Hand-over after the visit to a kitchen-equipment dealer in Osaka. He sells and rents to takeaway sushi shops and supermarket counters, and does his own servicing. He wants 500 a year of a sushi roll robot on its own wheeled trolley. Staff put in cooked rice, lay on nori and filling, and take off the formed roll, because skilled rollers are hard to find.

What he needs:
- Thin rolls first: 25 mm square, 185 mm long, 80 g of rice, on half a nori sheet of 190 x 105 mm. Thicker rolls later, up to 250 g, by exchange parts that change without tools.
- A roll within 10 s of machine time.
- 7.5 kg of rice in one filling.
- Floor space 460 wide by 750 mm deep, plugged in and however the wheels stand. Height up to 1,400 mm, mass up to 60 kg. Room underneath for the cord and 10 kg of supplies.
- 100 V, 50/60 Hz, 150 W, with a Japanese two-pin plug and earth tail.
- A wet kitchen with vinegar and salt. Whatever shapes or holds the rice comes out for washing every night, without tools.
- Lifting a cover off moving parts stops the drives. Guard distances to ISO 13857.

His test kitchen measured the rice. Flattening it across 185 mm pushes back with up to 200 N, parting it takes up to 40 N, and a firm roll wants 10 kPa.

Works cost should stay near 350,000 yen, with all tooling together under 5 million yen.

We have our own sheet-metal, machining, welding and assembly shop. The usual suppliers cover castings, forgings, mouldings, formed plastics, extrusions, gears, rubber, springs, coatings, printed parts and electronics.

# The design

## What the rice asks for

A thin roll needs a sheet about 70 x 185 x 6 mm: 78 cm³, or 80 g. A 250 g roll at 7 mm thick needs a sheet 187 mm long. So length and thickness must both be adjustable, and the width stays at 185 mm.

The load cases are 200 N at the rollers, 40 N at the cut and 10 kPa on the closed roll. That pressure puts 46 N on each 185 x 25 mm face.

## Layout: rice falls, the carriage fetches

Two stirrers loosen the rice above two pairs of rollers. A cutter parts the sheet below them. A carriage catches the sheet on four hinged plates and brings it forward to be filled and folded.

| Choice | Taken | Weighed | Why it loses |
|---|---|---|---|
| Sheet | Rollers | Press plate | It fixes the length; a 187 x 185 mm sheet at 10 kPa needs 346 N |
| Nips | Two | One | From 18.5 to 6.9 mm, 45 mm rollers must bite at 42° |
| Roller and stirrer motors | Inside, behind the rollers | Outside the frame | 254 + 47 + 31 + 135 + 6 = 473 mm wide, over 460 |
| Transport | Carriage | Belt | The sheet would need handing to a folding station |
| Fold motor | In the chassis | On the carriage | Its cable would flex over 235 mm in the wet |
| Side shells | Vacuum formed | Injection moulded | Two large moulds would use up the tooling budget |

The lower rollers turn 40/24 times as fast as the upper ones. That stretches the 18.5 mm sheet to about 11 mm before the second nip, which then bites at only 25°.

## One screw sets both gaps

The front rollers hang on an arm whose pivot is 32 mm from the lower roller and 81 mm from the upper one. A swing of 4° each way opens the upper nip from 13 to 24 mm and the lower from 4.7 to 9 mm. The controller runs the rollers only up to 7 mm at the lower one, because the chute below is 7.5 mm wide.

At the upper roller, 200 N makes 16.2 N m. This becomes 162 N in the links, 100 mm from the pivot, and 162 x 45/28 = 260 N at the nut. An M6 screw with a friction of 0.2 needs 0.2 N m, and the motor gives 0.35. The screw locks itself, so no brake is needed. A needle bearing keeps its thrust off the gearhead.

## Parting the sheet near fingers

A sharp knife would cut more easily, but it sits just above an open chute. I use a 2 mm blade with a blunt 0.8 mm land. Eccentrics with an 8 mm throw drive it into a groove in the anvil. The groove gives clearance, so the edge never lands on metal.

The blunt blade and a current limit reduce the harm at the chute but don't replace distance. The chute is 7.5 mm wide and opens 20.5 mm from the blade: up to a width of 8 mm, ISO 13857 asks for 20 mm, but a 10 mm chute would need 80. The half millimetre on each is for tolerances, and an 8 mm gauge must not enter.

The cut takes 40 N x 8 mm = 0.32 N m. Dry acetal friction may double that. The drive is limited to 0.75 N m.

## Closing the roll

The hinge axes are 22 mm apart and 1.6 mm above the plates, which leaves 25.2 mm inside when closed. As the carriage comes home, a roller on each wing enters a fork on a lifter. A 44 mm lift turns the wings through 90°, and side links turn the top plate over.

I allow 65 N on the lifter and as much again for friction. At the end of the lift the crank's arm is 17.3 mm, so 130 N needs 2.25 N m. The motor gives 3.

## The other drives

- **Rollers:** with a rice drag of 0.25, the lower nip takes the most: 200 x 0.25 x 2 x 22.5 mm x 40/24 = 3.75 N m. The motor gives 5.5. If both nips met 200 N at once, they would take 6 N m, which only its 8 N m peak covers.
- **Roller bearings:** if the rear lower roller jams at the motor's 8 N m peak, two meshes load the gear above it with 426 N each, 830 N together, 19 mm beyond two 6001 bearings set 8 mm apart. From these alone the outer one would see 2.8 kN, over its static rating of about 2.4 kN, so these bearings must be larger or further apart before release.
- **Roller bending:** 200 N bends a 41 mm polyethylene core by about 0.2 mm over 210 mm.
- **Stirrers:** the motor's 8 N m peak on one 40 mm tine is 200 N, or 274 MPa at its root, over the 210 MPa or so at which soft stainless yields. The tines must be cold drawn to a stated yield well over 274 MPa, or the motor's limit come down; then a jam is to be tested.
- **Carriage:** about 3 kg sliding dry needs roughly 10 N. The pinion gives 3 N m / 35 mm = 86 N.

## Out for washing

Each roller sits on a drive stub at the right and a sprung plunger at the left. The stub reaches in 11 mm and the plunger gives 18, so the roller is pushed left, tilted and drawn out. Solid steel rollers would weigh about 2.3 kg each, too much for a nightly job.

The stirrers come out by a bayonet, and the lower hopper by thumb screws and latches. The guide plates and the cutter cassette simply lift out. Thumb screws hold the forming unit, and knurled screws its lifting forks, so both change with the roll size.

## Materials and processes at 500 a year

| Pieces | Material | Process, and what it asks |
|---|---|---|
| Stand, frames, panels, trays, yoke | Stainless 304 | Laser cut and bent, legs sawn; reliefs at bends, threads tapped in jigs |
| Forming plates | 304, baked non-stick coat | Laser cut and curled; welded before coating |
| Stubs, plungers, studs, rack | Stainless 303 | Machined from bar |
| Idlers, pinion, nut, side links | Phosphor bronze | Turned, hobbed or cut; runs on stainless without seizing |
| Roller, stirrer and motor gears | C45, blackened | Hobbed; kept outside the wet bay |
| Bearing housings | Aluminium 6061-T6 | Turned, both seats in one chucking |
| Rollers | HDPE | Turned, flutes ball milled |
| Stirrers, guides, rails, cutter cheeks | Acetal | Machined or laser cut |
| Side shells, hoppers, front cover | ABS V0, PP, PC | Vacuum formed; draft and round edges |
| Nose cover | ABS V0 | Cut flat, bent hot |
| Lid | PP | Injection moulded, for its lip, key, ribs and bosses |

Gearmotors, belts, bearings, seals, sensors, castors, supply and switches are bought.

## Power and leads

The stirrers, rollers and carriage run together at 3.9 A on 24 V, or 94 W. Cutter and fold follow, which keeps the supply at 150 W. Every motor is fixed, so no lead flexes. Most leads run inside the side shells, and a sealed bulkhead keeps the wet bay off the mains. The stop button is a red mushroom in the left pillar. It latches, as a membrane key would not, and cuts both relays.

## Building and servicing it

1. Weld the stand.
2. Screw the left frame to the base, then fit the low drives, fold drive and channel.
3. Close the right frame on them.
4. Add the gap arm, rollers, guide and stirrers.
5. Fit the motor plate, gears and belts, then the leads.
6. Fit the shells and rear panel, then the controller through its hatch.
7. Add the other washable units and the covers.

The shells unscrew from outside, under plugs, which opens the gears and belts to the dealer's fitter.

## Against the brief

| Target | Verdict |
|---|---|
| Thin roll, nori | Met by size: 25.2 mm inside, 185 mm rollers, 192 mm bed |
| 250 g rolls | Carriage travel of 235 mm suffices; the exchange parts are still to be designed |
| 10 s | 7 s at rated speeds, without ramps; to be tested |
| 7.5 kg | Met: the upper hopper holds at least 13 l and the lower one 3 l more, or 9.6 kg at 0.6 kg/l |
| 460 x 750 x 1,400 mm | Met: about 456 x 651 x 1,217, over swivelling castors and plugged-in cord |
| 60 kg | Met: about 52 kg |
| 10 kg below | Met on paper: the shelf has 352 x 514 mm, 328 high, for cord and packs; one pack in the middle puts 50 N on each 20 x 1.2 mm shelf rim, for 79 MPa; a 12 mm rim would see 219, over the 210 MPa at which 304 yields; this is to be tested |
| Mains, 150 W | Met at rated load, which is what the rating plate counts: 94 W for drives and about 5 for controls, at 85% efficiency, draw 116 W; the plug is JIS C 8303 with an earth tail, and the DC supply takes 50 or 60 Hz; three drives at their current limits, as in a jam, briefly exceed it |
| 200 N, 40 N, 10 kPa | Drives suffice on paper; friction, jams and sheet thickness to be tested |
| Washing | Met for the rice path and forming unit; drawing out the carriage slide needs the nose cover's two screws undone with a key, so the dealer must say if it belongs to the nightly wash |
| Wet kitchen | Stainless, bronze and plastics where rice is washed off, but for the bare aluminium housings' ends, which must be anodised or made of stainless; 303 pits sooner in salt than 304, so all 303 pieces there, such as stubs, hubs, plungers and the cutter's shaft, need a salt test or 316L; seals to be tested |
| Covers stop drives | Met at front cover, lid and hopper, by two switches that cut both relays; missed at the crumb tray's opening, which leads to the fold drive, and at the screwed-on nose cover and shells: none has a switch, and each must get one in the same circuit; where these four switches and their leads go has to be worked out |
| ISO 13857 | Met at the chute: 7.5 mm wide and 20.5 mm from the blade, where 8 and 20 are the limits; **missed** at the open fold and, with the crumb tray out, at its opening |
| Cost | Not costed: works cost and tooling must be quoted against 350,000 and 5 million yen before release; formed shells, sheet metal and a single injection-moulded part serve it |

Some weak spots remain. The fold is open to hands and can push with 3.1 N m / 17.3 mm = 179 N; it must close only while the start button and a second one on the left are both held, each so far off that the fold stops before a hand gets there. This need is missed: the start button is less than 100 mm from the wings, and must move. How far off both buttons have to be can be worked out once the fold's stopping time is measured. The 7 mm sheet that 250 g needs has only 0.5 mm to spare in the chute, so whether the rice slides through is to be tested. The fold leaves the nori's tail standing, to be laid over by hand; whether the shops accept this is an open question to the dealer. With its centre of mass near 800 mm and a castor contact 145 mm to the side, the trolley tips at 10.3°, where IEC 60335-1 asks for 10°; this needs a test before release. Castors 20 mm further in on each side and legs 40 mm longer would let it tip at about 8°.

The model that follows has neither the four missing cover switches nor the fold's two-hand control yet, and both hold up its release, as do the changes asked for above to roller bearings, tines and bearing housings.

design.py (build123d, millimetres) builds the pieces and their assembly, and ends with product, the parts list, where each made piece names the folder of its shop programs. Its other words: bodies: what moves as one, the first standing still; joins: how the copies of a body hold; joints: a tree, each at 0 in the pose drawn; stops: copies that meet at the end of a range; loops: pins that close a linkage; couples: gears, screws, belts and cables; cables: drawn only; order: each copy with the way it comes from, and how far; show: about six seconds of the product at work; carries: the load of its use; yearly: how many are made in a year; spec: the ratings, loads, sizes and flows of such a product; drives: what moves each axis; tools: tool points with their payload. Part 1 of 5:

FILE: design.py
"""Countertop sushi roll robot on its trolley: two stirrers, four rollers, gap arm, cutter, carriage and folding plates."""

import functools
import math

from build123d import *

# The machine's datum lies under its nose, in the middle of the bay, on the stand's top. Pairs of sizes are (y, z) from there.


def polar(centre, distance, angle):
    return centre[0] + distance * math.cos(math.radians(angle)), centre[1] + distance * math.sin(math.radians(angle))


def heading(a, b):
    return math.degrees(math.atan2(b[1] - a[1], b[0] - a[0]))


def between(a, to_a, b, to_b, side):
    """The centre that lies to_a from a and to_b from b, left (1) or right (-1) of the line from a to b."""
    span = math.dist(a, b)
    return polar(a, to_a, heading(a, b) + side * math.degrees(math.acos((to_a**2 + span**2 - to_b**2) / (2 * to_a * span))))


# ---- Stand
STAND_W, STAND_D, STAND_H, STAND_X, STAND_Y = 390, 560, 590, 6, 284
STAND_T, STAND_RIM, SHELF_H, SHELF_RIM = 1.2, 20, 242, 20
LEG_D, LEG_WALL, LEG_X, LEG_Y, LEG_FOOT = 32, 1.5, 171, 252, 106
PLUG_H, CASTOR_H, WHEEL_D, WHEEL_W, TRAIL = 26, 80, 60, 22, 20
BRACE_W, BRACE_H = 5, 15  # flat bars from leg to leg, behind the rim
CASTOR_TURNS, CORD_AT, CORD_R, CORD_D, MAINS_PLUG, EARTH_SPADE = [15, -70, 15, -20], (38, 158), 82, 7.5, ((58, 315), 135), ((10, 205), 160)
LEGS = [(STAND_X + sx * LEG_X, STAND_Y + sy * LEG_Y) for sy in (-1, 1) for sx in (-1, 1)]

# ---- Shell
BAY, DEPTH, FOOT_H, DECK, TOP = 124, 546, 20, 146, 448
LEFT_W, RIGHT_W, SHELL_T, DRAFT, SHELL_EDGE, SHELL_GAP = 50, 62, 3, 3, 11, 0.2
PILLAR_Y, PILLAR_KNEE, PILLAR_TOP_Y, SHELL_FOOT = 232, 270, 250, 22
STEP_Z, STEP_Y, RIB_W, RIB_EDGE = 91, 68, 11, 6
TOWER = [(PILLAR_TOP_Y, TOP, 16), (PILLAR_Y, PILLAR_KNEE, 300), (PILLAR_Y, DECK, 35)]
BACK = [(0, SHELL_FOOT, 16), (DEPTH, SHELL_FOOT, 16), (DEPTH, TOP, 20)]
NOSE = [(40, DECK, 40), (0, 118, 30)]
FLANK = [*BACK, *TOWER, *NOSE]
STEPPED_FLANK = [*BACK, *TOWER, (STEP_Y + 8, DECK, 16), (STEP_Y, STEP_Z, 6), (0, STEP_Z, 16)]
BOSS_D, BOSS_SPIGOT, BOSS_BORE, BOSS_FLOOR, BOSSES = 14, 12, 9, 5, [(90, 70), (274, 382), (515, 395), (515, 143)]  # the flanks unscrew from outside, under plugs
NOSE_PATH = [(-SHELL_T, 34), (-SHELL_T, 104), (13, 121), (62, 137)]
NOSE_W, NOSE_WING_W, NOSE_WING_TOP, NOSE_BEND = 246, 292, 86, 10
NOSE_NOTCH = [(112, 0), (92, -19), (55, -19), (55, -41)]
BAR_W, BAR_H, BAR_SCREW_X, NOSE_BAR_Z = 16, 12, 102, 90
COVER_W, COVER_T, COVER_EDGE, COVER_RIM = 246, 2, 5, 244
COVER = [(233, 447, 6), (229, 388, 3), (217, 385, 6), (197, 310, 12), (194, 262, 150), (203, 212, 60), (215, 185, 8)]
KEYPAD_W, KEYPAD_H, KEYPAD_X, KEYPAD_Z, MEMBRANE_T = 42, 128, 153, 369, 1.2
WINDOW_W, WINDOW_H, WINDOW_AT = 30, 12, -23
STOP_BUTTON_X, STOP_BUTTON_Z = -145, 345
SWITCH_W, SWITCH_H, SWITCH_X, SWITCH_Z, BUTTON_X, BUTTON_Y, BUTTON_HOLE, BUTTON_TRAVEL = 38, 52, 152, 236, 157, 42, 22.3, 3

# ---- Hopper and lid
HOPPER_T, HOPPER_TOP, BAND_H, HOPPER_W, HOPPER_FRONT, HOPPER_REAR, HOPPER_CORNER = 2.5, 610, 20, 346, 127, 492, 16
FRONT_KNEE, SIDE_KNEE, THROAT_Z, THROAT_W, THROAT_FRONT, THROAT_REAR, SPIGOT_H = 564, 533, 446, 203, 256, 478, 20
LUG_W, LUG_L, LUG_H, LUG_Y, LATCH_W, LATCH_T, LATCH_SLIDE = 14, 24, 4, 428, 12, 2, 14  # two latches slide over lugs, so that rice on the overhang can't tip the hopper
LID_H, LID_T = 17, 2.5

# ---- Chassis: stainless sheet on bars and tie rods
FRAME_T, FRAME_INSET, BASE_T, PANEL_T, PLATE_T = 3, 3.6, 2, 1.5, 4
WALL, BASE_TOP = BAY + FRAME_T, FOOT_H + BASE_T
BASE_SCREWS, FEET = [(y, 35) for y in (110, 330, 490)], [(s * 112, y) for y in (40, 510) for s in (-1, 1)]
REAR_Y, REAR_BARS, BAR_END_AT = DEPTH - PANEL_T, [60, 410], 10.5
BAR_SCREWS = [(BAR_END_AT, NOSE_BAR_Z), *[(REAR_Y - BAR_END_AT, z) for z in REAR_BARS]]
ROD_D, HOOK_ROD, GUIDE_RODS = 10, (256, 366), [(279, 312), (390, 300)]
TIE_RODS = [HOOK_ROD, *GUIDE_RODS]
BULKHEAD_Y, BULKHEAD_LOW, BULKHEAD_HIGH, TAB_AT = 397, 172, 348.5, 11
BULKHEAD_SCREWS = [(y, BULKHEAD_LOW - TAB_AT) for y in (440, 530)]
SEAL_GAP, SEAL_LIP, SEAL_WALL, SEAL_SQUEEZE = 4.8, 3, 1.8, 1.2  # the bulkhead's edge seal keeps the wet bay off the mains; its 6 mm bulb is squeezed by a fifth
ROOF_FALL, ROOF_WEB, ROOF_SCREWS = 3, 9, [(-70, 345), (70, 345)]  # the bulkhead's roof drains forward into the channel tray, and two brackets draw it against the rear panel
WELL_Y, WELL_LOW, WELL_SCREWS, FLOOR_Z = 175, 47, [(194, 60), (194, 98)], 110.5
UPPER_WAY, LOWER_WAY, WAY_D = (519, 270), (475, 78), 30
RUNNER_W, RUNNER_H, RUNNER_SCREW, TRAY_W, TRAY_H, TRAY_T = 12, 11, 150, 211.4, 10, 1
GRIP_W, GRIP_T, GRIP_H, GRIP_Y = 60, 4, 8, 20  # a finger bar under the crumb tray
PAN_W, PAN_FRONT, PAN_REAR, PAN_PINS = 192, 206, 400, [(-86, 213), (86, 213)]  # the channel tray, under rollers and cutter
RIM_X, RIM_H, DRIP_EDGE, DRAIN_W = 98.7, 11, 3, 6  # the floor's rim keeps the channel off rack and pinion, and its drip edge overhangs the crumb tray

# ---- Gearmotors: flange, gearhead, motor, bolt circle, thread, pilot, shaft and its length
SMALL = dict(flange=60, head=32, motor=52, bolts=70, thread=4, pilot=24, shaft=8, reach=18)
LARGE = dict(flange=80, head=50, motor=85, bolts=94, thread=5, pilot=34, shaft=10, reach=32)
FLAT, LOW_MOTOR_Z, BRACKET_FOOT = 0.6, 80, [(-20, 22), (20, 22)]
MOTOR_X, MOTOR_PLATE_T, PILLAR_SPIGOT, FITTED_PILLARS, FREE_PILLARS = 143, 6, 8, [(352, 168), (496, 334)], [(496, 186), (410, 366)]  # the fitted ones set the gears' centres
PILLARS = FITTED_PILLARS + FREE_PILLARS

# ---- Rollers, stirrers and their gears, module 1
RICE_W, ROLLER_D, NECK_D, UPPER_FLUTES, LOWER_FLUTES = 185, 45, 18, (12, 16, 2), (20, 6, 1.5)  # flutes: count, diameter and depth
HUB_NECK, BUSH_NECK, SHANK_D, SHANK_L = 21.5, 13.5, 14, 22
HUB_END, BUSH_END = RICE_W / 2 + HUB_NECK, RICE_W / 2 + BUSH_NECK  # the hubs pass through the lower hopper's wall, so that this lifts out past the stubs
DRIVE_SOCKET, ROLLER_SOCKET, STIRRER_SOCKET, SOCKET_DEPTH, STIRRER_SOCKET_DEPTH = 12, 10, 11, 11.5, 13  # unequal, so that nothing goes in end for end
CROSS_PIN_D, CROSS_PIN_IN, STUB_IN = 5, 5, 11
STIRRER_D, STIRRER_LEFT, STEM_D, STEM_END, WALL_SEAL_W = 22, 76, 11.8, 106, 3  # a lip seal in each wall of the lower hopper runs on the hub or on the plunger's stem
TINE_D, TINE_HOLE, TINE_L, TINES = 6, 5.95, 80, [(-58 + 20.5 * k, 90 * (k % 2)) for k in range(7)]  # plain pins, pressed through the stirrer, so that they leave no crevice
MODULE, BACKLASH, SLOW_Z, FAST_Z, IDLER_Z, BIG_IDLER_Z, PINION_Z = 1, 0.12, 40, 24, 32, 90, 70
GEAR_X, GEAR_W, HUB_D, HUB_L, STUB_END = 158, 8, 21, 9, 175
KEY_W, KEY_IN, KEYWAY_W, KEYWAY_OUT, MOTOR_KEY = 3, 1.8, 3.06, 1.4, 4  # 3 x 3 keys, D10 in the hubs; the gearheads' 8 mm shafts come with this size too
FRONT_LOWER, FRONT_UPPER, REAR_LOWER, REAR_UPPER = (300, 228), (313, 275), (346, 204), (370, 247)
BELT_CENTRES, BELT_W, BELT_T, BIG_PULLEY, STUB_PULLEY, SMALL_PULLEY, PULLEY_X, CUTTER_PULLEY_X = 150, 9, 1.8, 30.7, 24.3, 21.2, 167, 144  # 5M belts: 20, 16 and 14 teeth
JOCKEY_D, JOCKEY_L, JOCKEY_AT, JOCKEY_SLOT, MOTOR_SLOT, BELT_ANGLE = STUB_PULLEY, 12.5, (88, -22.6), 6, 2.5, 9  # the roller belt is tensioned by a jockey of 16 teeth, the cutter's by its motor


def centres(a, b):
    return MODULE * (a + b) / 2


PIVOT = polar(FRONT_LOWER, centres(FAST_Z, SLOW_Z), 257)
ROLLER_MOTOR, STIRRER_MOTOR = polar(PIVOT, BELT_CENTRES, BELT_ANGLE), (441, 304)
JOCKEY = polar(polar(PIVOT, JOCKEY_AT[0], BELT_ANGLE), JOCKEY_AT[1], BELT_ANGLE + 90)
FRONT_IDLER = between(FRONT_LOWER, centres(FAST_Z, IDLER_Z), FRONT_UPPER, centres(SLOW_Z, IDLER_Z), 1)
REAR_IDLER = between(REAR_LOWER, centres(FAST_Z, IDLER_Z), REAR_UPPER, centres(SLOW_Z, IDLER_Z), 1)
MOTOR_IDLER = between(REAR_UPPER, centres(SLOW_Z, SLOW_Z), ROLLER_MOTOR, centres(SLOW_Z, SLOW_Z), -1)
STIRRER_IDLER = polar(STIRRER_MOTOR, centres(SLOW_Z, BIG_IDLER_Z), 135)
FRONT_STIRRER, REAR_STIRRER = polar(STIRRER_IDLER, centres(FAST_Z, BIG_IDLER_Z), 166), polar(STIRRER_IDLER, centres(SLOW_Z, BIG_IDLER_Z), 57)
REAR_ROLLERS, STIRRERS, SWING_SHAFTS = [REAR_UPPER, REAR_LOWER], [REAR_STIRRER, FRONT_STIRRER], [FRONT_UPPER, FRONT_LOWER]
FIXED_SHAFTS = REAR_ROLLERS + STIRRERS
HOUSING_D, HOUSING_L, HOUSING_PILOT, HOUSING_BOLTS = 45, 22, 31, [polar((0, 0), 19, a) for a in (30, 150, 270)]
CUP_D, CUP_L, STIRRER_CUP_L, CUP_FLOOR, CUP_BORE, CUP_BOLTS, PLUNGER_D, SPRING_L = 35, 35, 42, 2, 18, [(0, -13.2), (0, 13.2)], 14, 34
ROLLER_GIVE, STIRRER_GIVE, PLUNGER_NOSE, CUP_SINK, STIRRER_CUP_SINK, BAYONET_FLAT, BAYONET_GROOVE = 18, 18.5, 6, 8, 5, 6, (WALL + 0.3, WALL + 3.7)
TROUGH_T, OUTLET_Z, TROUGH_FLANGE, LEDGE_Y, LEDGE_L, LEDGE_SCREW, THUMB_AT = 2.5, 320, (247, 498), 376, 228, 70, 100
GUIDE_X, GUIDE_T, GUIDE_TOP, GUIDE_SLOT, GUIDE_EAR, GUIDE_LIFT, BEAM, BEAM_HOLE = 93, 6, 318, 6.7, 7, (-6, 16), (335, 306), 8
GUIDE_PLATES = [(319, 298, 10), (375, 270.7, 20)]  # place, lower edge and lap: each plate scrapes its roller, the front one within 0.7 to 2.1 at any gap

# ---- Gap arm and its linkage
SWING_X, SWING_RANGE, SWING_ROD, TAIL, ROCK, LEVER_L, LINK_T = WALL + 1, 4, (277, 292), (322, 97), (380, 52), 45, 3
WIPER_T = 1.5  # foam rings round the frames' slots, squeezed to 1
SWING_OUT, LEVER_TIP = SWING_X + PLATE_T, (ROCK[0], ROCK[1] + LEVER_L)
GAP_MOTOR_Y, GAP_PITCH, GAP_TRAVEL, BARREL_D, BARREL_L, FORK_T, FORK_SCREW, ROCK_FLAT = 432, 1, 4.4, 14, 30, 3, 5.5, 3.5
THRUST_PLATE_T, THRUST_BEARING_T = 2, 4  # they take the screw's thrust off the gearhead
THRUST_TAB_W, THRUST_TAB_L, THRUST_TAB_SCREWS = 28, 16, [(-7, 416), (7, 416)]  # the plate's tab is screwed to the channel floor, so that the thrust doesn't tilt the motor's bracket

# ---- Cutter: s runs along its stroke from the anvil's face, n across the blade
CUT_AT, CUT_ANGLE, THROW, OVERRUN, CUTTER_SHAFT_S, CUTTER_PIN = (311, 180), -40, 8, 1.5, -72, (-48, -4.5)  # the edge overruns into the anvil's groove
BLADE_T, BLADE_BACK, BLADE_EARS, BLADE_SCREWS, BEVEL, BLADE_LAND = 2, -54, (-39, -19), [-70, 0, 70], 25, 0.8  # the land parts cooked rice, and leaves no keen edge
CHEEK_X, CHEEK_T, CASSETTE_PLAY, ANVIL, ANVIL_APRON, ANVIL_GROOVE, ANVIL_SCREWS = 109, 8, 0.3, (0, -21.5, 12, 4), (3, -13), (-2, 1, 3), [(7.5, -8.5), (7.5, -0.5)]
ECCENTRIC_D, ECCENTRIC_COLLAR, ECCENTRIC_W, CONROD_X = 28, 30, 15, 100
CUTTER_STUD_D, CUTTER_COLLAR, FRONT_STUD, REAR_STUD = 8, 18, (-47.2, -33.8), (21, 9)
CUTTER_STUB_D, CUTTER_STUB_FLAT, CUTTER_SENSOR_X, CUTTER_BEARING_D, CUTTER_BEARING_L, CUTTER_PILOT, CUTTER_BOLTS = 16, 2, 135, 32, 13, 19, [(-13, 0), (13, 0)]
GUARD_Z, GUARD_T, GUARD_FRONT, GUARD_SCREWS = 176, 2, 203, [(261, 195.5), (283, 186.5)]
CHUTE_W, GUARD_LIP = 7.5, 8  # the rice sheet leaves between the guard's lip and the anvil's apron, 20.5 from the blade; the limits are 8 and 20
CUTTER_HANDLE_L, CUTTER_HANDLE_W, CUTTER_HANDLE_T, CUTTER_HANDLE_SCREW = 240, 10, 4, 37


def cut(s, n=0):
    return polar(polar(CUT_AT, s, CUT_ANGLE), n, CUT_ANGLE + 90)


CUTTER_SHAFT, CUTTER_STUDS = cut(CUTTER_SHAFT_S), [cut(*FRONT_STUD), cut(*REAR_STUD)]
CUTTER_MOTOR = (CUTTER_SHAFT[0], CUTTER_SHAFT[1] - BELT_CENTRES)

# ---- Carriage
TRAVEL, SLIDER_Z, SLIDER_T, SLIDER_FRONT, SLIDER_ARMS = 235, 126, 4, 49, (70, 303)
RAIL_Y, RAIL_L, RAIL_W, RAIL_H, GROOVE, RAIL_SCREWS, FLOOR_SCREWS = 304, 480, 12, 22, 6, [-200, -75, 75, 200], [-215, -100, 100, 215]
RAIL_Z, SLIDER_TOP, RAIL_SCREW_Z, STOP_X, STOP_AT, SLIDER_PLAY = FLOOR_Z + PANEL_T, SLIDER_Z + SLIDER_T, 120, -8.4, 235.5, 0.3
RACK_X, RACK_W, RACK_GAPS, RACK_SCREWS, PINION_Y, CARRIAGE_MOTOR_X = 100, 8, range(-79, 4), [80, 190, 285], 293, 89
RACK_LINE = LOW_MOTOR_Z + MODULE * PINION_Z / 2

# ---- Forming unit for the thin roll: four plates that close to a 25 square
FORM_T, FORM_W, FORM_TOP, FORM_Y, FORM_PITCH, FORM_REAR, HINGE_PIN = 1.5, 228, 146.5, 121, 22, 200, 3
REAR_HINGE, FRONT_HINGE, LID_HINGE, HINGE_Z = FORM_Y + FORM_PITCH / 2, FORM_Y - FORM_PITCH / 2, FORM_Y - 1.5 * FORM_PITCH, FORM_TOP + 1.6
OUTER_KNUCKLES, INNER_KNUCKLES, NORI_STOP_X, NORI_STOP_Y, NORI_STOP_W, END_GUIDE_SCREW = [(97, 102), (109, 114)], [(102.3, 108.7)], 60, 175, 17, 105
NORI_BED = 192  # between the end guides, for a half sheet of nori, 190 x 105
LINK_GROUND, LINK_LID, LEVER_X, LEVER_T, HINGE_PIN_L = (FRONT_HINGE, HINGE_Z + 8.5), (LID_HINGE + 8, HINGE_Z - 2), FORM_W / 2 + 0.3, 3, 20
CROSSBAR_W, CROSSBAR_L, POST_H, POST_X, POST_Y, LEDGE_W, LEDGE_H, HANDLE_W = 16, 220, 11, 70, 65, 12, 5, 64
WING_ARM_X, WING_PIN, WING_ROLLER_D, WING_ROLLER_L, LIFT_FORK_X, LIFT_FORKS, LIFT_SLOT = 12, (15, -29), 7, 8, 16, [73.5, 143.2], 27
LIFT_FORK_T, PRONG_ROOT, PRONG_TIP, FORK_BACKS = 5, 6.5, 3, [8, 5.3]  # the upper prongs, which pull the wings open, bear the fold drive's limit of 180 N
FOLD_MOTOR, CRANK_R, LIFT, CRANK_Y, YOKE_Y, YOKE_W, YOKE_LOW, YOKE_TOP, YOKE_SCREWS = (12, 72), 28, 44, 163, 157, 100, 36, 80, [(0, 108), (0, 134)]
CRANK_SWING = math.degrees(math.asin(LIFT / 2 / CRANK_R))  # to each side of level: the crank never nears a dead centre
SLIDEWAY_X, SLIDEWAY_W, SLIDEWAY_D, SLIDEWAY_L, SLIDEWAY_HOLE, SLIDEWAY_SCREWS = 44, 18, 25, 88, 12, [-24, 24]

# ---- Electrics
BOARD_W, BOARD_H, BOARD_T, BOARD_AT, STANDOFF = 170, 120, 1.6, (25, 262), 8
BOARD_PLATE_Y, HATCH_W, HATCH_H, HATCH_AT, HATCH_LAP = 483, 178, 128, (23, 262), 8
BOARD_HOLES = [(sx * (BOARD_W / 2 - 5), sy * (BOARD_H / 2 - 5)) for sy in (-1, 1) for sx in (-1, 1)] + [(0, -BOARD_H / 2 + 5), (0, BOARD_H / 2 - 5)]
MOTOR_SOCKETS = dict(zip(["cutter", "fold", "carriage", "gap", "roller", "stirrer"], [(62.5 - 25 * k, -42) for k in range(6)]))
SENSOR_SOCKETS = dict(zip(["carriage", "fold", "gap", "beam out", "stop", "cutter", "beam in", "cover", "start", "lid"], [(62 - 15.5 * k, 44) for k in range(10)]))
SUPPLY_SOCKET, PANEL_SOCKET, TAIL_SOCKET = (76, 26), (-76, 10), (2, 27)
DISPLAY_W, DISPLAY_H, DISPLAY_AT, DISPLAY_GAP, DISPLAY_HOLES, DISPLAY_SOCKET = 38, 70, -13.5, 3, [(-13, 30), (13, -30)], (-3, -28)
DIGIT_DROP, BOARD_BOSS_D, BOARD_SPIGOT = 1.5, 7, 5  # the digits stand close behind the window and low in it, to be read from 55 degrees above
SUPPLY_AT, SUPPLY_SIZE, SUPPLY_HOLES, INLET_AT, EARTH_AT = (402, 260), (97, 159, 30), [-58.5, 58.5], (-95, 200), (-95, 240)  # the supply stands on its long side, with its terminals to the rear
SUPPLY_SCREWS, INLET_L, RECEPTACLE_L = [(SUPPLY_AT[0] + SUPPLY_SIZE[2] / 2, SUPPLY_AT[1] + z) for z in SUPPLY_HOLES], 38, 22
CARRIAGE_SENSOR, HOME_FLAG, FLAG_H, FOLD_SENSOR, GAP_SENSOR, COVER_SENSOR = (-106, 188), (-106, 189.5), 3.5, (36.5, 37.5), (388, 80), (270, 370.5)  # the carriage's sensor sees only the flag's head, and only at home
LID_SENSOR, LID_SENSOR_TOP, LID_SENSOR_D, LID_SENSOR_L, LID_WAY, LID_WAY_D = (0, 532), 470, 12, 32, (511, 424), 8
LID_ARM_Y, LID_ARM_W, LID_ARM_T, LID_ARM_SCREWS = 518, 26, 2, [(-8, 504), (8, 504)]  # the lid's magnet hangs 140 under the rim, so that it leaves its switch whichever edge is raised
HOLDER_FOOT, CABLE_HOLDERS = 3.6, [(270, 122), (345, 122), (460, 122), (340, 433), (490, 433), (250, 35)]
LEAD_GUARD_Y, LEAD_GUARD_SCREWS = 258, [(248, 205), (248, 250)]
HOOK_X, HOOK_T, COVER_LIFT, COVER_SWING, MAGNET_D = 107, 6, 9, 2.1, 6


# ---- Sketch and feature helpers
def outline(corners):
    """A face from corners (u, v) or (u, v, radius)."""
    points, arcs = [Vector(*c[:2]) for c in corners], []
    for k, corner in enumerate(corners):
        here, radius = points[k], corner[2] if len(corner) > 2 else 0
        back, on = (points[k - 1] - here).normalized(), (points[(k + 1) % len(points)] - here).normalized()
        half = math.radians(back.get_angle(on)) / 2
        reach = radius / math.tan(half)
        arcs.append((here + back * reach, here + (back + on).normalized() * (radius / math.sin(half) - radius), here + on * reach) if radius else (here, None, here))
    edges = []
    for (start, middle, end), following in zip(arcs, arcs[1:] + arcs[:1]):
        edges += [Edge.make_three_point_arc(start, middle, end)] if middle else []
        edges += [Edge.make_line(end, following[0])] if (following[0] - end).length > 1e-6 else []
    face = Face(Wire(edges))
    return face if face.normal_at().Z > 0 else -face


def turn_at(corners, k):
    a, b, c = corners[k - 1], corners[k], corners[(k + 1) % len(corners)]
    return (heading(b, c) - heading(a, b) + 180) % 360 - 180


def inset(corners, by):
    """Anticlockwise corners, moved inward."""
    out = []
    for k, corner in enumerate(corners):
        turn, radius = turn_at(corners, k), corner[2] if len(corner) > 2 else 0
        spot = polar(corner, by / math.cos(math.radians(turn / 2)), heading(corners[k - 1], corner) + 90 + turn / 2)
        out.append((*spot, max(radius - by * math.copysign(1, turn), 0.5) if radius else 0))
    return out


def strip(path, t, radius):
    """The section of a bent sheet: path is one face, and the metal lies on its left."""
    near, far = [path[0]], [polar(path[0], t, heading(path[0], path[1]) + 90)]
    for k in range(1, len(path) - 1):
        turn = turn_at(path, k)
        near.append((*path[k], radius + t * (turn > 0)))
        far.append((*polar(path[k], t / math.cos(math.radians(turn / 2)), heading(path[k - 1], path[k]) + 90 + turn / 2), radius + t * (turn < 0)))
    return outline(near + [path[-1], polar(path[-1], t, heading(path[-2], path[-1]) + 90)] + far[::-1])


def box(u0, v0, u1, v1, radius=0):
    return [(u0, v0, radius), (u1, v0, radius), (u1, v1, radius), (u0, v1, radius)]


def side(x):
    """The plane of (y, z) pairs at x."""
    return Plane.YZ.offset(x)


def level(z):
    return Plane.XY.offset(z)


def front(y):
    """The plane of (x, z) pairs at y; it looks toward the nose."""
    return Plane.XZ.offset(-y)


def slab(plane, shape, t, mode=Mode.ADD):
    """Extrudes corners or a face from the plane."""
    extrude(plane * (outline(shape) if isinstance(shape, list) else shape), t, dir=plane.z_dir, mode=mode)


def holes(plane, spots, d, depth, point=False):
    """Holes from the plane along its normal (against it, if depth is negative); point leaves the drill's cone."""
    way, cone = math.copysign(1, depth), d / 2 / math.tan(math.radians(59)) if point else 0
    drill = Solid.revolve(Plane.XZ * outline([(0, 0), (d / 2, 0), (d / 2, depth), (0, depth + way * cone)]), 360, Axis.Z)
    add([plane * Pos(*spot) * drill for spot in spots], mode=Mode.SUBTRACT)


def flange(a, b, out, up, t, radius, leg, angle=90):
    """Bends a flange on the edge a to b of a sheet's inner face: it leaves toward out, and turns toward up."""
    plane, centre = Plane(a, x_dir=out, z_dir=Vector(out).cross(Vector(up))), (0, radius)
    inner, outer = ([polar(centre, r, angle * k / 2 - 90) for k in range(3)] for r in (radius, radius + t))
    tip = [inner[2], polar(inner[2], leg, angle), polar(outer[2], leg, angle), outer[2]] if leg else [inner[2], outer[2]]
    edges = [Edge.make_three_point_arc(*inner), Edge.make_three_point_arc(*outer), Edge.make_line(inner[0], outer[0]), *map(Edge.make_line, tip, tip[1:])]
    extrude(plane * Face(Wire(edges)), math.dist(a, b), dir=(Vector(b) - Vector(a)).normalized())


def turned(profile):
    """Revolves corners (radius, z) about z."""
    revolve(Plane.XZ * outline(profile), Axis.Z)


def ring(bore, d, z0, z1, edge=0):
    """The profile of a plain round, with its outer edges broken."""
    rim = [(d / 2 - edge, z0), (d / 2, z0 + edge), (d / 2, z1 - edge), (d / 2 - edge, z1)] if edge else [(d / 2, z0), (d / 2, z1)]
    return [(bore / 2, z0), *rim, (bore / 2, z1)]


def slope(length):
    return length * math.tan(math.radians(DRAFT))


def roof(y, under=0):
    """The height of the bulkhead's roof, or of a face under it."""
    return BULKHEAD_HIGH + (y - BULKHEAD_Y) * math.tan(math.radians(ROOF_FALL)) - under / math.cos(math.radians(ROOF_FALL))


def at_x(x, spot, way=1, turn=0):
    """Places a piece's z axis along x (way -1: against it), turned about x."""
    return Pos(x, *spot) * Rot(turn, 0, 0) * Plane((0, 0, 0), x_dir=(0, 1, 0), z_dir=(way, 0, 0)).location


def at_y(y, spot, way=1):
    return Plane((spot[0], y, spot[1]), x_dir=(1, 0, 0), z_dir=(0, way, 0)).location


def at_z(z, spot, way=1):
    return Plane((*spot, z), x_dir=(1, 0, 0), z_dir=(0, 0, way)).location


def pillar_face(x, z):
    """The drafted front of a pillar: x across, y up, z out of the shell."""
    lean = math.atan2(PILLAR_TOP_Y - PILLAR_Y, TOP - PILLAR_KNEE) if z > PILLAR_KNEE else 0
    draft, way = math.radians(DRAFT), math.copysign(1, x)
    out, up = Vector(0, -math.cos(lean), math.sin(lean)), Vector(0, math.sin(lean), math.cos(lean))
    normal = out * math.cos(draft) + Vector(way * math.sin(draft), 0, 0)
    return Plane(Vector(x, PILLAR_Y + (z - PILLAR_KNEE) * math.tan(lean), z) - out * slope(abs(x) - BAY), x_dir=up.cross(normal), z_dir=normal)


KEYPAD_FACE, SWITCH_FACE, STOP_FACE = pillar_face(KEYPAD_X, KEYPAD_Z), pillar_face(SWITCH_X, SWITCH_Z), pillar_face(STOP_BUTTON_X, STOP_BUTTON_Z)
BUTTON_FACE = Plane(Pos(BUTTON_X, BUTTON_Y, STEP_Z - slope(BUTTON_X - BAY)) * Rot(0, DRAFT, 0))


PITCH = {3: 0.5, 4: 0.7, 5: 0.8, 6: 1, 12: 1.75}


def tapped(plane, spots, d, depth):
    """Blind tapped holes; the drill goes three pitches deeper."""
    holes(plane, spots, d, depth)
    holes(plane, spots, d - PITCH[d], depth + math.copysign(3 * PITCH[d], depth), point=True)


def around(spots, pattern):
    return [(s[0] + p[0], s[1] + p[1]) for s in spots for p in pattern]


def bolts(motor):
    return [polar((0, 0), motor["bolts"] / 2, a) for a in (45, 135, 225, 315)]


def lobes(circles):
    """A plate's outline round circles (centre, radius), anticlockwise, with straight edges between them."""
    ways = [heading(a, b) - 90 + math.degrees(math.asin((ra - rb) / math.dist(a, b))) for (a, ra), (b, rb) in zip(circles, circles[1:] + circles[:1])]
    edges = []
    for k, (centre, r) in enumerate(circles):
        start, end, (onward, r_onward) = ways[k - 1], ways[k], circles[(k + 1) % len(circles)]
        edges.append(Edge.make_three_point_arc(*(polar(centre, r, start + (end - start) % 360 * f) for f in (0, 0.5, 1))))
        edges.append(Edge.make_line(polar(centre, r, end), polar(onward, r_onward, end)))
    return Face(Wire(edges))


def teeth(count):
    """An involute gear's outline, 20 degrees, with a tooth on +x."""
    pitch = MODULE * count / 2
    base, root, tip = pitch * math.cos(math.radians(20)), pitch - 1.25 * MODULE, pitch + MODULE

    def half(r):
        rolled = math.acos(min(base / r, 1))
        return math.degrees((math.pi * MODULE / 2 - BACKLASH) / (2 * pitch) + math.tan(math.radians(20)) - math.radians(20) - math.tan(rolled) + rolled)

    start, edges = max(base, root), []
    flank = [(r, half(r)) for r in (start, (start + tip) / 2, tip)]
    for k in range(count):
        def spot(r, angle):
            return polar((0, 0), r, 360 * k / count + angle)
        edges += [Edge.make_three_point_arc(*(spot(r, s * a) for r, a in flank)) for s in (-1, 1)]
        edges += [Edge.make_line(spot(root, s * half(start)), spot(start, s * half(start))) for s in (-1, 1) if start > root]
        edges.append(Edge.make_three_point_arc(spot(tip, -half(tip)), spot(tip, 0), spot(tip, half(tip))))
        edges.append(Edge.make_three_point_arc(spot(root, half(start)), spot(root, 180 / count), spot(root, 360 / count - half(start))))
    return Face(Wire(edges))


def flat(d, z0, z1, depth=FLAT):
    """Mills a flat on the +x side of a shaft."""
    slab(level(z0), box(d / 2 - depth, -d, d, d), z1 - z0, Mode.SUBTRACT)


def keyseat(d, z0, z1):
    """A seat on the +x side of a shaft for a key from z0, which runs out at the end z1."""
    slab(side(d / 2 - KEY_IN), lobes([((0, z0), KEY_W / 2), ((0, z1 + KEY_W), KEY_W / 2)]), KEY_W, Mode.SUBTRACT)


def keyway(bore, length):
    slab(level(0), box(0, -KEYWAY_W / 2, bore / 2 + KEYWAY_OUT, KEYWAY_W / 2), length, Mode.SUBTRACT)


def radial(r, z):
    """The plane on a hub's +x side, where its set screw goes in."""
    return Plane((r, 0, z), x_dir=(0, 1, 0), z_dir=(1, 0, 0))


def round_piece(profile):
    with BuildPart() as piece:
        turned(profile)
    return piece.part


# ---- Stand: TIG welded and polished
def make_stand_top():
    x, y, r = STAND_W / 2 - 2 * STAND_T, STAND_D / 2 - 2 * STAND_T, STAND_T
    with BuildPart() as top:
        slab(level(-STAND_T), box(-x, -y, x, y), STAND_T)
        for s in (-1, 1):
            flange((s * x, r - y, -STAND_T), (s * x, y - r, -STAND_T), (s, 0, 0), (0, 0, -1), STAND_T, r, STAND_RIM - 2 * r)
            flange((r - x, s * y, -STAND_T), (x - r, s * y, -STAND_T), (0, s, 0), (0, 0, -1), STAND_T, r, STAND_RIM - 2 * r)
    return top.part


def make_shelf():
    x, y, clear = LEG_X + 5, LEG_Y + 5, LEG_D / 2 + 1.5
    with BuildPart() as shelf:
        slab(level(-STAND_T), box(-x, -y, x, y), STAND_T)
        holes(level(0), [(sx * LEG_X, sy * LEG_Y) for sx in (-1, 1) for sy in (-1, 1)], LEG_D + 0.1, -STAND_T)
        for s in (-1, 1):
            flange((s * x, clear - LEG_Y, -STAND_T), (s * x, LEG_Y - clear, -STAND_T), (s, 0, 0), (0, 0, -1), STAND_T, STAND_T, SHELF_RIM - 2 * STAND_T)
            flange((clear - LEG_X, s * y, -STAND_T), (LEG_X - clear, s * y, -STAND_T), (0, s, 0), (0, 0, -1), STAND_T, STAND_T, SHELF_RIM - 2 * STAND_T)
    return shelf.part


LEG_LENGTH = STAND_H - STAND_T - LEG_FOOT


def make_leg():
    with BuildPart() as leg:
        turned(ring(LEG_D - 2 * LEG_WALL, LEG_D, 0, LEG_LENGTH))
    return leg.part


def brace(half):
    """Along x, with its top at z = 0."""
    with BuildPart() as bar:
        slab(side(LEG_D / 2 - half), box(-BRACE_W / 2, -BRACE_H, BRACE_W / 2, 0), 2 * half - LEG_D)
    return bar.part


def make_short_brace():
    return brace(LEG_X)


def make_long_brace():
    return brace(LEG_Y)


LEG_PLUG = [(6, -PLUG_H), (12.5, -PLUG_H), (13, -PLUG_H + 0.5), (13, -8), (17, -8), (17.5, -7.5), (17.5, 0), (14.35, 0), (14.35, 5), (13.4, 6), (6, 6)]


def make_leg_plug():
    with BuildPart() as plug:
        turned(LEG_PLUG)
    return plug.part


def make_castor_stem():
    with BuildPart() as stem:
        turned([(0, -20), (9, -20), (9, -17), (6, -17), (6, -7), (17, -7), (17, -4), (14, -2), (11, -2), (11, 0), (6, 0), (6, 19), (5, 20), (0, 20)])
    return stem.part


def make_castor_fork():
    axle, half = (TRAIL, WHEEL_D / 2 - CASTOR_H), WHEEL_W / 2 + 0.5
    pedal = polar(axle, 28, 35)
    with BuildPart() as fork:
        turned([(6.05, -16.9), (19, -16.9), (19, -10), (17, -7.1), (6.05, -7.1)])
        for y in (-half, half + 2.5):
            slab(front(y), [(-12, -14), (-9, -28, 20), (axle[0] - 4, axle[1] - 11, 8), (axle[0] + 11, axle[1] - 5, 8), (29, -17, 6), (12, -14)], 2.5)
        slab(front(half), [(10, -16.9), (27, -18.5), (27, -16), (10, -14)], 2 * half)
        slab(front(half + 4.5), lobes([(axle, 7), (pedal, 4)]), 2)
        slab(front(half + 17), box(pedal[0] - 6, pedal[1] + 1, pedal[0] + 6, pedal[1] + 3), 14.5)
        with Locations(at_y(0, axle)):
            Cylinder(4, 2 * half + 6)
        with Locations(at_y(-half - 3.5, axle), at_y(half + 5.5, axle)):
            Cylinder(5.5, 2)
    return fork.part


def make_castor_wheel():
    r, w = WHEEL_D / 2, WHEEL_W / 2
    with BuildPart() as wheel:
        turned([(4.05, -w), (9, -w), (11, -w + 3), (r - 11, -w + 3), (r - 9, -w), (r, -w, 5), (r, w, 5), (r - 9, w), (r - 11, w - 3), (11, w - 3), (9, w), (4.05, w)])
    return wheel.part


def make_mains_plug():
    """JIS C 8303: two blades, 6.3 x 1.5, 12.7 apart."""
    with BuildPart() as plug:
        slab(level(0), [(0, -5), (14, -6), (22, -13, 4), (42, -13, 2), (42, 13, 2), (22, 13, 4), (14, 6), (0, 5)], 18)
        for y in (-7.1, 5.6):
            slab(level(6), box(42, y, 58, y + 1.5), 6.3)
    return plug.part


def make_earth_spade():
    """For an M4 terminal."""
    with BuildPart() as spade:
        slab(level(0), [(0, -2), (8, -2), (11, -4), (19, -4, 1), (19, -2.2), (14, -2.2, 2), (14, 2.2, 2), (19, 2.2), (19, 4, 1), (11, 4), (8, 2), (0, 2)], 0.8)
        slab(side(0), box(-2, 0, 2, 4, 1.5), 7)
        holes(side(0), [(0, 2)], 1.8, 4)
    return spade.part


INLET_PINS, CONNECTOR_L, CORD_ENTRY, CONTACT_GRIP = [(-7, 3), (7, 3), (0, 7)], 42, 5.3, 0.02  # IEC 60320 C13 and C14


def make_cord_connector():
    """z = 0 is the inlet's face."""
    with BuildPart() as connector:
        slab(front(CORD_ENTRY + 10), [(-14, 0), (14, 0), (14, 22, 3), (6, 28), (5, CONNECTOR_L), (-5, CONNECTOR_L), (-6, 28), (-14, 22, 3)], 20)
        slab(level(0), [(-11.5, -2.7), (11.5, -2.7), (11.5, 8.7), (7, 13.2), (-7, 13.2), (-11.5, 8.7)], -16.5)
        for x, y in INLET_PINS:
            slab(level(-2), box(x - 1 + CONTACT_GRIP, y - 2, x + 1 - CONTACT_GRIP, y + 2), -15, Mode.SUBTRACT)
        holes(level(CONNECTOR_L), [(0, CORD_ENTRY)], CORD_D, -CONNECTOR_L - 3)
    return connector.part


# ---- Shell: vacuum-formed flanks, drawn for the right side of the bay
def drafted(corners, x0, x1, edge, wall):
    """A drafted block from the rim's outline, wall inside the skin, that ends at x1 with a round edge."""
    skin = wall / math.cos(math.radians(DRAFT))
    with BuildPart() as block:
        extrude(side(x0) * outline(inset(corners, skin + slope(x0 - BAY))), x1 - wall - x0, taper=DRAFT)
        fillet(block.faces().sort_by(Axis.X)[-1].edges(), edge - wall)
    return block.part


@functools.cache
def flank_body(way, wall=0, rim=BAY + SHELL_GAP):
    with BuildPart() as body:
        if way > 0:
            add(drafted(STEPPED_FLANK, rim, BAY + RIGHT_W, SHELL_EDGE, wall))
            add(drafted([(0, SHELL_FOOT, 16), (150, SHELL_FOOT, 16), (150, DECK, 16), *NOSE], rim, BAY + RIB_W, RIB_EDGE, wall))
        else:
            add(mirror(drafted(FLANK, rim, BAY + LEFT_W, SHELL_EDGE, wall), Plane.YZ, mode=Mode.PRIVATE))
    return body.part


TAIL_HOLE, SWITCH_HOLE, SWITCH_NECK, KEYPAD_TAIL = 10, 22.3, 18, 38
WINDOW_HOLE = box(-WINDOW_W / 2 - 1, -8, WINDOW_W / 2 + 1, 8, 3.5)


def make_left_flank():
    with BuildPart() as flank:
        add(flank_body(-1))
        add(flank_body(-1, SHELL_T, BAY - 1), mode=Mode.SUBTRACT)
        holes(STOP_FACE, [(0, 0)], BUTTON_HOLE, -SHELL_T - 1)
        holes(side(-BAY - LEFT_W), BOSSES, BOSS_SPIGOT + 0.1, SHELL_T)
    return flank.part


def make_right_flank():
    with BuildPart() as flank:
        add(flank_body(1))
        add(flank_body(1, SHELL_T, BAY - 1), mode=Mode.SUBTRACT)
        holes(KEYPAD_FACE, [(0, KEYPAD_TAIL)], TAIL_HOLE, -SHELL_T - 1)
        slab(KEYPAD_FACE, Pos(0, WINDOW_AT) * outline(WINDOW_HOLE), -SHELL_T - 1, Mode.SUBTRACT)
        holes(KEYPAD_FACE, around([(0, DISPLAY_AT)], DISPLAY_HOLES), BOARD_SPIGOT + 0.1, -SHELL_T - 1)
        holes(SWITCH_FACE, [(0, 0)], SWITCH_HOLE, -SHELL_T - 1)
        holes(BUTTON_FACE, [(0, 0)], BUTTON_HOLE, -SHELL_T - 1)
        holes(side(BAY + RIGHT_W), BOSSES, BOSS_SPIGOT + 0.1, -SHELL_T)
    return flank.part


def make_nose_cover():
    rise = math.radians(heading(*NOSE_PATH[-2:]))
    top = Plane((0, *NOSE_PATH[-1]), x_dir=(1, 0, 0), z_dir=(0, -math.sin(rise), math.cos(rise)))
    notch = [(NOSE_NOTCH[0][0] + 2, 2), *[(*p, 4) for p in NOSE_NOTCH[1:]]]
    with BuildPart() as cover:
        slab(side(-NOSE_W / 2), strip(NOSE_PATH[::-1], SHELL_T, NOSE_BEND), NOSE_W)
        slab(front(0), box(-NOSE_WING_W / 2, NOSE_PATH[0][1], NOSE_WING_W / 2, NOSE_WING_TOP, 8), SHELL_T)
        slab(top.offset(1), notch + [(-p[0], *p[1:]) for p in notch[::-1]], -SHELL_T - 2, Mode.SUBTRACT)
        holes(front(0), [(s * BAR_SCREW_X, NOSE_BAR_Z) for s in (-1, 1)], 4.5, SHELL_T)
    return cover.part


def cover_body(wall=0, rim=COVER_RIM):
    far, ends = COVER_RIM + 20, (COVER[-1], COVER[0])
    corners = [*COVER, *[(far, z + s * slope(far - y)) for (y, z, _), s in zip(ends, (-1, 1))]]
    half = COVER_W / 2 - wall
    with BuildPart() as body:
        slab(side(-COVER_W), inset(corners, wall), 2 * COVER_W)
        slab(level(0), [(-half + slope(60), COVER_RIM - 60), (half - slope(60), COVER_RIM - 60), (half + slope(rim - COVER_RIM), rim), (-half - slope(rim - COVER_RIM), rim)], 2 * TOP, Mode.INTERSECT)
        sides = body.faces().sort_by(Axis.X)
        fillet([e for face in (sides[0], sides[-1]) for e in face.edges() if e.center().Y < rim - 0.1], COVER_EDGE - wall)
    return body.part


def make_front_cover():
    with BuildPart() as cover:
        add(cover_body())
        add(cover_body(COVER_T, COVER_RIM + 1), mode=Mode.SUBTRACT)
    return cover.part


def tapered(z, corners, height, draft):
    """A block that narrows from its corners at z, up or down."""
    face = level(z) * outline(corners)
    return Solid.extrude_taper(face if height > 0 else -face, (0, 0, height), draft)


def hopper_body(wall=0, past=0):
    """Rim band, funnel and spigot; past runs them on beyond both mouths."""
    band, low, lean = HOPPER_TOP - BAND_H, THROAT_Z - 8, slope(1)

    def wall_line(rim, knee, throat):
        upper = rim - math.copysign((band - knee) * lean, rim - throat)
        return [(throat + (throat - upper) * (THROAT_Z - low) / (knee - THROAT_Z), low), (upper, knee, 30), (rim + math.copysign(8 * lean, rim - throat), band + 8)]

    right = wall_line(HOPPER_W / 2 - 4, SIDE_KNEE, THROAT_W / 2)
    across = right + [(-p[0], *p[1:]) for p in right[::-1]]
    along = wall_line(HOPPER_REAR - 4, SIDE_KNEE, THROAT_REAR) + wall_line(HOPPER_FRONT + 4, FRONT_KNEE, THROAT_FRONT)[::-1]
    with BuildPart() as body:
        slab(front(DEPTH), inset(across, wall), DEPTH)
        slab(side(-HOPPER_W), inset(along, wall), 2 * HOPPER_W, Mode.INTERSECT)
        fillet([e for e in body.edges() if e.bounding_box().size.Z > 1], HOPPER_CORNER - 4 - wall)
        grow = past * lean
        rim = tapered(HOPPER_TOP + past, inset(box(-HOPPER_W / 2, HOPPER_FRONT, HOPPER_W / 2, HOPPER_REAR, HOPPER_CORNER), wall - grow), wall - past - BAND_H, DRAFT)
        add(rim.fillet(4.5 - wall, rim.faces().sort_by(Axis.Z)[0].edges()))
        add(tapered(THROAT_Z + 6, inset(box(-THROAT_W / 2, THROAT_FRONT, THROAT_W / 2, THROAT_REAR, 12), wall + 0.6 - slope(6)), -6 - SPIGOT_H - past, DRAFT))
    return body.part


HOPPER_FLARE = (HOPPER_W / 2 - 4 - slope(HOPPER_TOP - BAND_H - SIDE_KNEE) - THROAT_W / 2) / (SIDE_KNEE - THROAT_Z)
KEY_NOTCH, KEY_NOTCH_D = (LID_SENSOR[0], HOPPER_TOP - 3), 10  # in the rear rim, for the lid's key


def make_hopper():
    with BuildPart() as hopper:
        add(hopper_body())
        add(hopper_body(HOPPER_T, 1), mode=Mode.SUBTRACT)
        holes(front(HOPPER_REAR), [KEY_NOTCH], KEY_NOTCH_D, 2 * HOPPER_T)
    return hopper.part


def make_hopper_lug():
    """Its slanted end lies on the funnel's side."""
    with BuildPart() as lug:
        slab(front(LUG_L / 2), [(0, 0), (LUG_W, 0), (LUG_W, LUG_H), (LUG_H * HOPPER_FLARE, LUG_H)], LUG_L)
    return lug.part


def make_hopper_latch():
    """Its thumb screw is at the origin."""
    with BuildPart() as latch:
        slab(side(-LATCH_W / 2), strip([(-48, LUG_H), (-34, LUG_H), (-24, 0), (10, 0)], LATCH_T, LATCH_T), LATCH_W)
        slab(level(0), lobes([((0, -LATCH_SLIDE), 2.25), ((0, 0), 2.25)]), LATCH_T, Mode.SUBTRACT)
    return latch.part


LID_RIM = box(-HOPPER_W / 2, HOPPER_FRONT, HOPPER_W / 2, HOPPER_REAR, HOPPER_CORNER)
LID_LIP, LID_PANEL, LID_GRIPS = 6, 5, [box(x - 12, 270, x + 12, 350, 8) for x in (-30, 30)]
LID_BOSS_D, LID_BOSS_H, LID_MAGNET_D, LID_MAGNET_T, LID_KEY = 7, 8, 12, 3, 5


def lid_body(wall=0):
    """The lid's outside: a tray with a sunk panel, two finger wells, and a ribbed tab at the back for the interlock's arm."""
    with BuildPart() as body:
        add(tapered(0, inset(LID_RIM, wall), LID_H - wall, 2))
        fillet(body.faces().sort_by(Axis.Z)[-1].edges(), 4 - wall)
        add(tapered(LID_H, inset([(*c[:2], 50) for c in LID_RIM], 36 - wall), -LID_PANEL - wall, 5), mode=Mode.SUBTRACT)
        if not wall:
            add(tapered(0, box(-20, HOPPER_REAR - 2, 20, LID_ARM_Y, 3), LID_T, 2))
            for x, y in LID_ARM_SCREWS:
                extrude(Pos(x, y) * Face(Wire.make_circle(LID_BOSS_D / 2)), LID_BOSS_H, taper=2)
                add(tapered(0, box(x - 1, HOPPER_REAR - 2, x + 1, y), LID_BOSS_H - 1, 2))
            holes(level(0), LID_ARM_SCREWS, 2.3, LID_BOSS_H)
        add([tapered(LID_H, inset(grip, -wall), -13 - wall, 3) for grip in LID_GRIPS], mode=Mode.SUBTRACT)
    return body.part


def make_lid():
    """The key under its tab drops into the hopper's notch; turned round, the lid stands on it."""
    lip, x = inset(LID_RIM, HOPPER_T + 2.2), KEY_NOTCH[0]
    with BuildPart() as lid:
        add(lid_body())
        add(lid_body(LID_T), mode=Mode.SUBTRACT)
        add(tapered(LID_H - 1, lip, 1 - LID_H - LID_LIP, 0.7) - tapered(-LID_LIP, inset(lip, 1.6), LID_H + LID_LIP, 0.7))
        add(tapered(LID_H - 2, box(x - 1.2, HOPPER_REAR - 5.6, x + 1.2, HOPPER_REAR - 1.6), 2 - LID_H - LID_KEY, 0.7))
        add(tapered(0, box(x - 1.2, HOPPER_REAR - 2.2, x + 1.2, HOPPER_REAR + 2), -LID_KEY, 0.7))
    return lid.part

LID_MAGNET = (LID_SENSOR[0], LID_SENSOR_TOP - HOPPER_TOP)


def make_lid_arm():
    """It hangs behind the hopper, and holds the magnet 5 in front of the reed switch's tip."""
    with BuildPart() as arm:
        slab(side(-LID_ARM_W / 2), strip([(LID_ARM_Y, LID_MAGNET[1] - 8), (LID_ARM_Y, 0), (HOPPER_REAR + 4, 0)], LID_ARM_T, LID_ARM_T), LID_ARM_W)
        holes(level(0), LID_ARM_SCREWS, 3.2, -LID_ARM_T)
        holes(front(LID_ARM_Y), [LID_MAGNET], 3, LID_ARM_T)
    return arm.part


# ---- Controls
def make_keypad():
    keys = [box(x - 3.5, 37, x + 3.5, 44, 2) for x in (-10, 0, 10)] + [box(x - 7, 24, x + 7, 32, 3) for x in (-9, 9)]
    keys += [box(x - 4, y - 4, x + 4, y + 4, 2) for x in (-10, 0, 10) for y in (17, 6)] + [box(x - 7, -13, x + 7, -4, 2) for x in (-8, 8)]
    keys += [[(-15, -32, 1), (-9, -43, 1), (-3, -32, 1)], [(3, -42, 1), (15, -42, 1), (9, -31, 1)]]
    with BuildPart() as pad:
        slab(level(0), box(-KEYPAD_W / 2, -KEYPAD_H / 2, KEYPAD_W / 2, KEYPAD_H / 2, 2), MEMBRANE_T)
        for key in keys:
            slab(level(MEMBRANE_T), key, 0.8)
        slab(level(0), box(-WINDOW_W / 2, WINDOW_AT - WINDOW_H / 2, WINDOW_W / 2, WINDOW_AT + WINDOW_H / 2, 1), MEMBRANE_T, Mode.SUBTRACT)
    return pad.part


def make_power_switch():
    h = SWITCH_H / 2
    with BuildPart() as switch:
        slab(side(-SWITCH_W / 2), [(-h, 0), (-h + 2, 17, 3), (-h + 20, 22, 3), (h, 9, 3), (h, 0)], SWITCH_W)
        fillet(switch.edges().filter_by(lambda e: abs(e.center().X) > SWITCH_W / 2 - 0.1 and e.center().Z > 0.1), 2)
        slab(level(10), box(-16, -19, -11, -8, 1), 13)
        turned(ring(0, 22, -SWITCH_NECK, 0))
    return switch.part


def make_button_body():
    with BuildPart() as body:
        turned([(0, -42), (10.5, -42), (10.5, -16), (11, -16), (11, 0), (15, 0), (15, 2), (13, 4), (8.1, 4), (8.1, -12), (9.1, -12), (9.1, -14 - BUTTON_TRAVEL), (0, -14 - BUTTON_TRAVEL)])
    return body.part


def make_button_cap():
    with BuildPart() as cap:
        turned([(0, -14), (9, -14), (9, -12), (8, -12), (8, 4 + BUTTON_TRAVEL), (16, 4 + BUTTON_TRAVEL), (16, 18, 3), (8, 19.5, 20), (0, 19.5)])
    return cap.part


def make_panel_nut():
    with BuildPart() as nut:
        turned(ring(22, 28, 0, 5, 0.8))
    return nut.part


# ---- Chassis
def side_frame(way):
    """Holes of 3, 4 and 5 are tapped."""
    plane, t = side(BAY if way > 0 else -WALL), FRAME_T
    through = [*BASE_SCREWS, *BAR_SCREWS, *TIE_RODS, *BULKHEAD_SCREWS, *WELL_SCREWS, *[(RAIL_Y + y, RAIL_SCREW_Z) for y in RAIL_SCREWS]]
    with BuildPart() as frame:
        slab(plane, inset(FLANK, FRAME_INSET), t)
        holes(plane, through + [(LEDGE_Y + s * LEDGE_SCREW, LEDGE_Z) for s in (-1, 1)], 4.5, t)
        holes(plane, CUTTER_STUDS, 4.2, t)
        holes(plane, BOSSES, 4, t)
        holes(plane, [PIVOT, ROCK], 14, t)
        holes(plane, [UPPER_WAY], WAY_D, t)
        for spot, width in ((FRONT_UPPER, 17), (FRONT_LOWER, 21), (SWING_ROD, 12)):
            ends = [polar(PIVOT, math.dist(PIVOT, spot), heading(PIVOT, spot) + s * SWING_RANGE) for s in (-1, 1)]
            slab(plane, lobes([(end, width / 2) for end in ends]), t, Mode.SUBTRACT)
        if way > 0:
            holes(plane, FIXED_SHAFTS, HOUSING_PILOT + 0.2, t)
            holes(plane, around(FIXED_SHAFTS, HOUSING_BOLTS), 3, t)
            pillar_holes(plane, t)
            holes(plane, [REAR_IDLER, BEAM, COVER_SENSOR], 5, t)
            holes(plane, CABLE_HOLDERS + LEAD_GUARD_SCREWS, 4, t)
            holes(plane, [LID_WAY], LID_WAY_D + 0.1, t)
            slab(plane, box(ROLLER_MOTOR[0] - 42, ROLLER_MOTOR[1] - 42, ROLLER_MOTOR[0] + 42, STIRRER_MOTOR[1] + 42, 5), t, Mode.SUBTRACT)
        else:
            holes(plane, REAR_ROLLERS, PLUNGER_D + 0.5, t)
            for spot in STIRRERS:
                slab(plane, Pos(*spot) * (Face(Wire.make_circle(PLUNGER_D / 2 + 0.25)) & outline(box(-PLUNGER_D, -PLUNGER_D, PLUNGER_D, BAYONET_FLAT + 0.2))), t, Mode.SUBTRACT)
            holes(plane, around(FIXED_SHAFTS, CUP_BOLTS) + around([CUTTER_SHAFT], CUTTER_BOLTS), 3, t)
            holes(plane, [BEAM, GAP_SENSOR], 5, t)
            holes(plane, [CUTTER_SHAFT], CUTTER_PILOT + 0.2, t)
            for (y, z), d in [(CUTTER_MOTOR, SMALL["pilot"] + 0.2), *[(spot, 4.5) for spot in around([CUTTER_MOTOR], bolts(SMALL))]]:
                slab(plane, lobes([((y, z + s * MOTOR_SLOT), d / 2) for s in (-1, 1)]), t, Mode.SUBTRACT)
            holes(plane, SUPPLY_SCREWS, 3.4, t)
            holes(plane, [LOWER_WAY], WAY_D, t)
    return frame.part


def pillar_holes(plane, t):
    holes(plane, FITTED_PILLARS, PILLAR_SPIGOT, t)
    holes(plane, FREE_PILLARS, PILLAR_SPIGOT + 0.4, t)


LEDGE_Z = THROAT_Z - TROUGH_T - BAR_H / 2
BRACKETS = [Pos(0, GAP_MOTOR_Y, BASE_TOP), Pos(CARRIAGE_MOTOR_X, PINION_Y, BASE_TOP) * Rot(0, 0, 90)]
BRACKET_SCREWS = [tuple((bracket * Pos(*spot)).position)[:2] for bracket in BRACKETS for spot in BRACKET_FOOT]
RUNNER_SCREWS = [(x, RUNNER_SCREW) for x, _ in FEET[:2]]
CLINCH_HOLE = 5.4


def make_left_frame():
    return side_frame(-1)


def make_right_frame():
    return side_frame(1)


def make_base():
    """Two slots drain it under the carriage's pinion."""
    x = BAY - 2 * BASE_T
    with BuildPart() as base:
        slab(level(FOOT_H), box(-x, 1, x, REAR_Y - 1), BASE_T)
        for s in (-1, 1):
            flange((s * x, 1, BASE_TOP), (s * x, REAR_Y - 1, BASE_TOP), (s, 0, 0), (0, 0, 1), BASE_T, BASE_T, 19)
        holes(side(-BAY), BASE_SCREWS, CLINCH_HOLE, 2 * BAY)
        holes(level(FOOT_H), FEET[:2] + RUNNER_SCREWS + BRACKET_SCREWS, 4.5, BASE_T)
        holes(level(FOOT_H), FEET[2:], CLINCH_HOLE, BASE_T)
        for s in (-1, 1):
            slab(level(FOOT_H), lobes([((RACK_X + RACK_W / 2, PINION_Y + s * y), DRAIN_W / 2) for y in (6, 24)]), BASE_T, Mode.SUBTRACT)
        slab(level(FOOT_H), box(-GRIP_W / 2 - 4, -10, GRIP_W / 2 + 4, GRIP_Y + 20, 4), BASE_T, Mode.SUBTRACT)
    return base.part


def make_bulkhead():
    x, half, y0, y1, eaves = BAY - 2 * PANEL_T, BAY - SEAL_GAP, 420, REAR_Y - 1, REAR_Y - SEAL_GAP
    with BuildPart() as wall:
        slab(side(-half), strip([(eaves, roof(eaves)), (BULKHEAD_Y, BULKHEAD_HIGH), (BULKHEAD_Y, BULKHEAD_LOW), (y0, BULKHEAD_LOW)], PANEL_T, PANEL_T), 2 * half)
        slab(level(BULKHEAD_LOW), box(-x, y0, x, y1), PANEL_T)
        for s in (-1, 1):
            flange((s * x, y0, BULKHEAD_LOW), (s * x, y1, BULKHEAD_LOW), (s, 0, 0), (0, 0, -1), PANEL_T, PANEL_T, 17)
        holes(side(-BAY), BULKHEAD_SCREWS, CLINCH_HOLE, 2 * BAY)
    return wall.part


def make_roof_bracket():
    """Its screw is at x = 0; its web is welded under the roof, clear of the seal."""
    web, root, z, clear, nose = ROOF_WEB, REAR_Y - 2 * PANEL_T, ROOF_SCREWS[0][1], REAR_Y - SEAL_GAP - SEAL_LIP - 2, REAR_Y - 32
    with BuildPart() as bracket:
        slab(side(web), [(root, z - 7), (root, z + 7), (clear, z + 7), (clear, roof(clear, PANEL_T)), (nose, roof(nose, PANEL_T)), (nose, z + 2, 2), (nose + 12, z - 7, 4)], PANEL_T)
        flange((web, root, z - 7), (web, root, z + 7), (0, 1, 0), (-1, 0, 0), PANEL_T, PANEL_T, 15.5)
        holes(front(REAR_Y), [(0, z)], CLINCH_HOLE, PANEL_T)
    return bracket.part
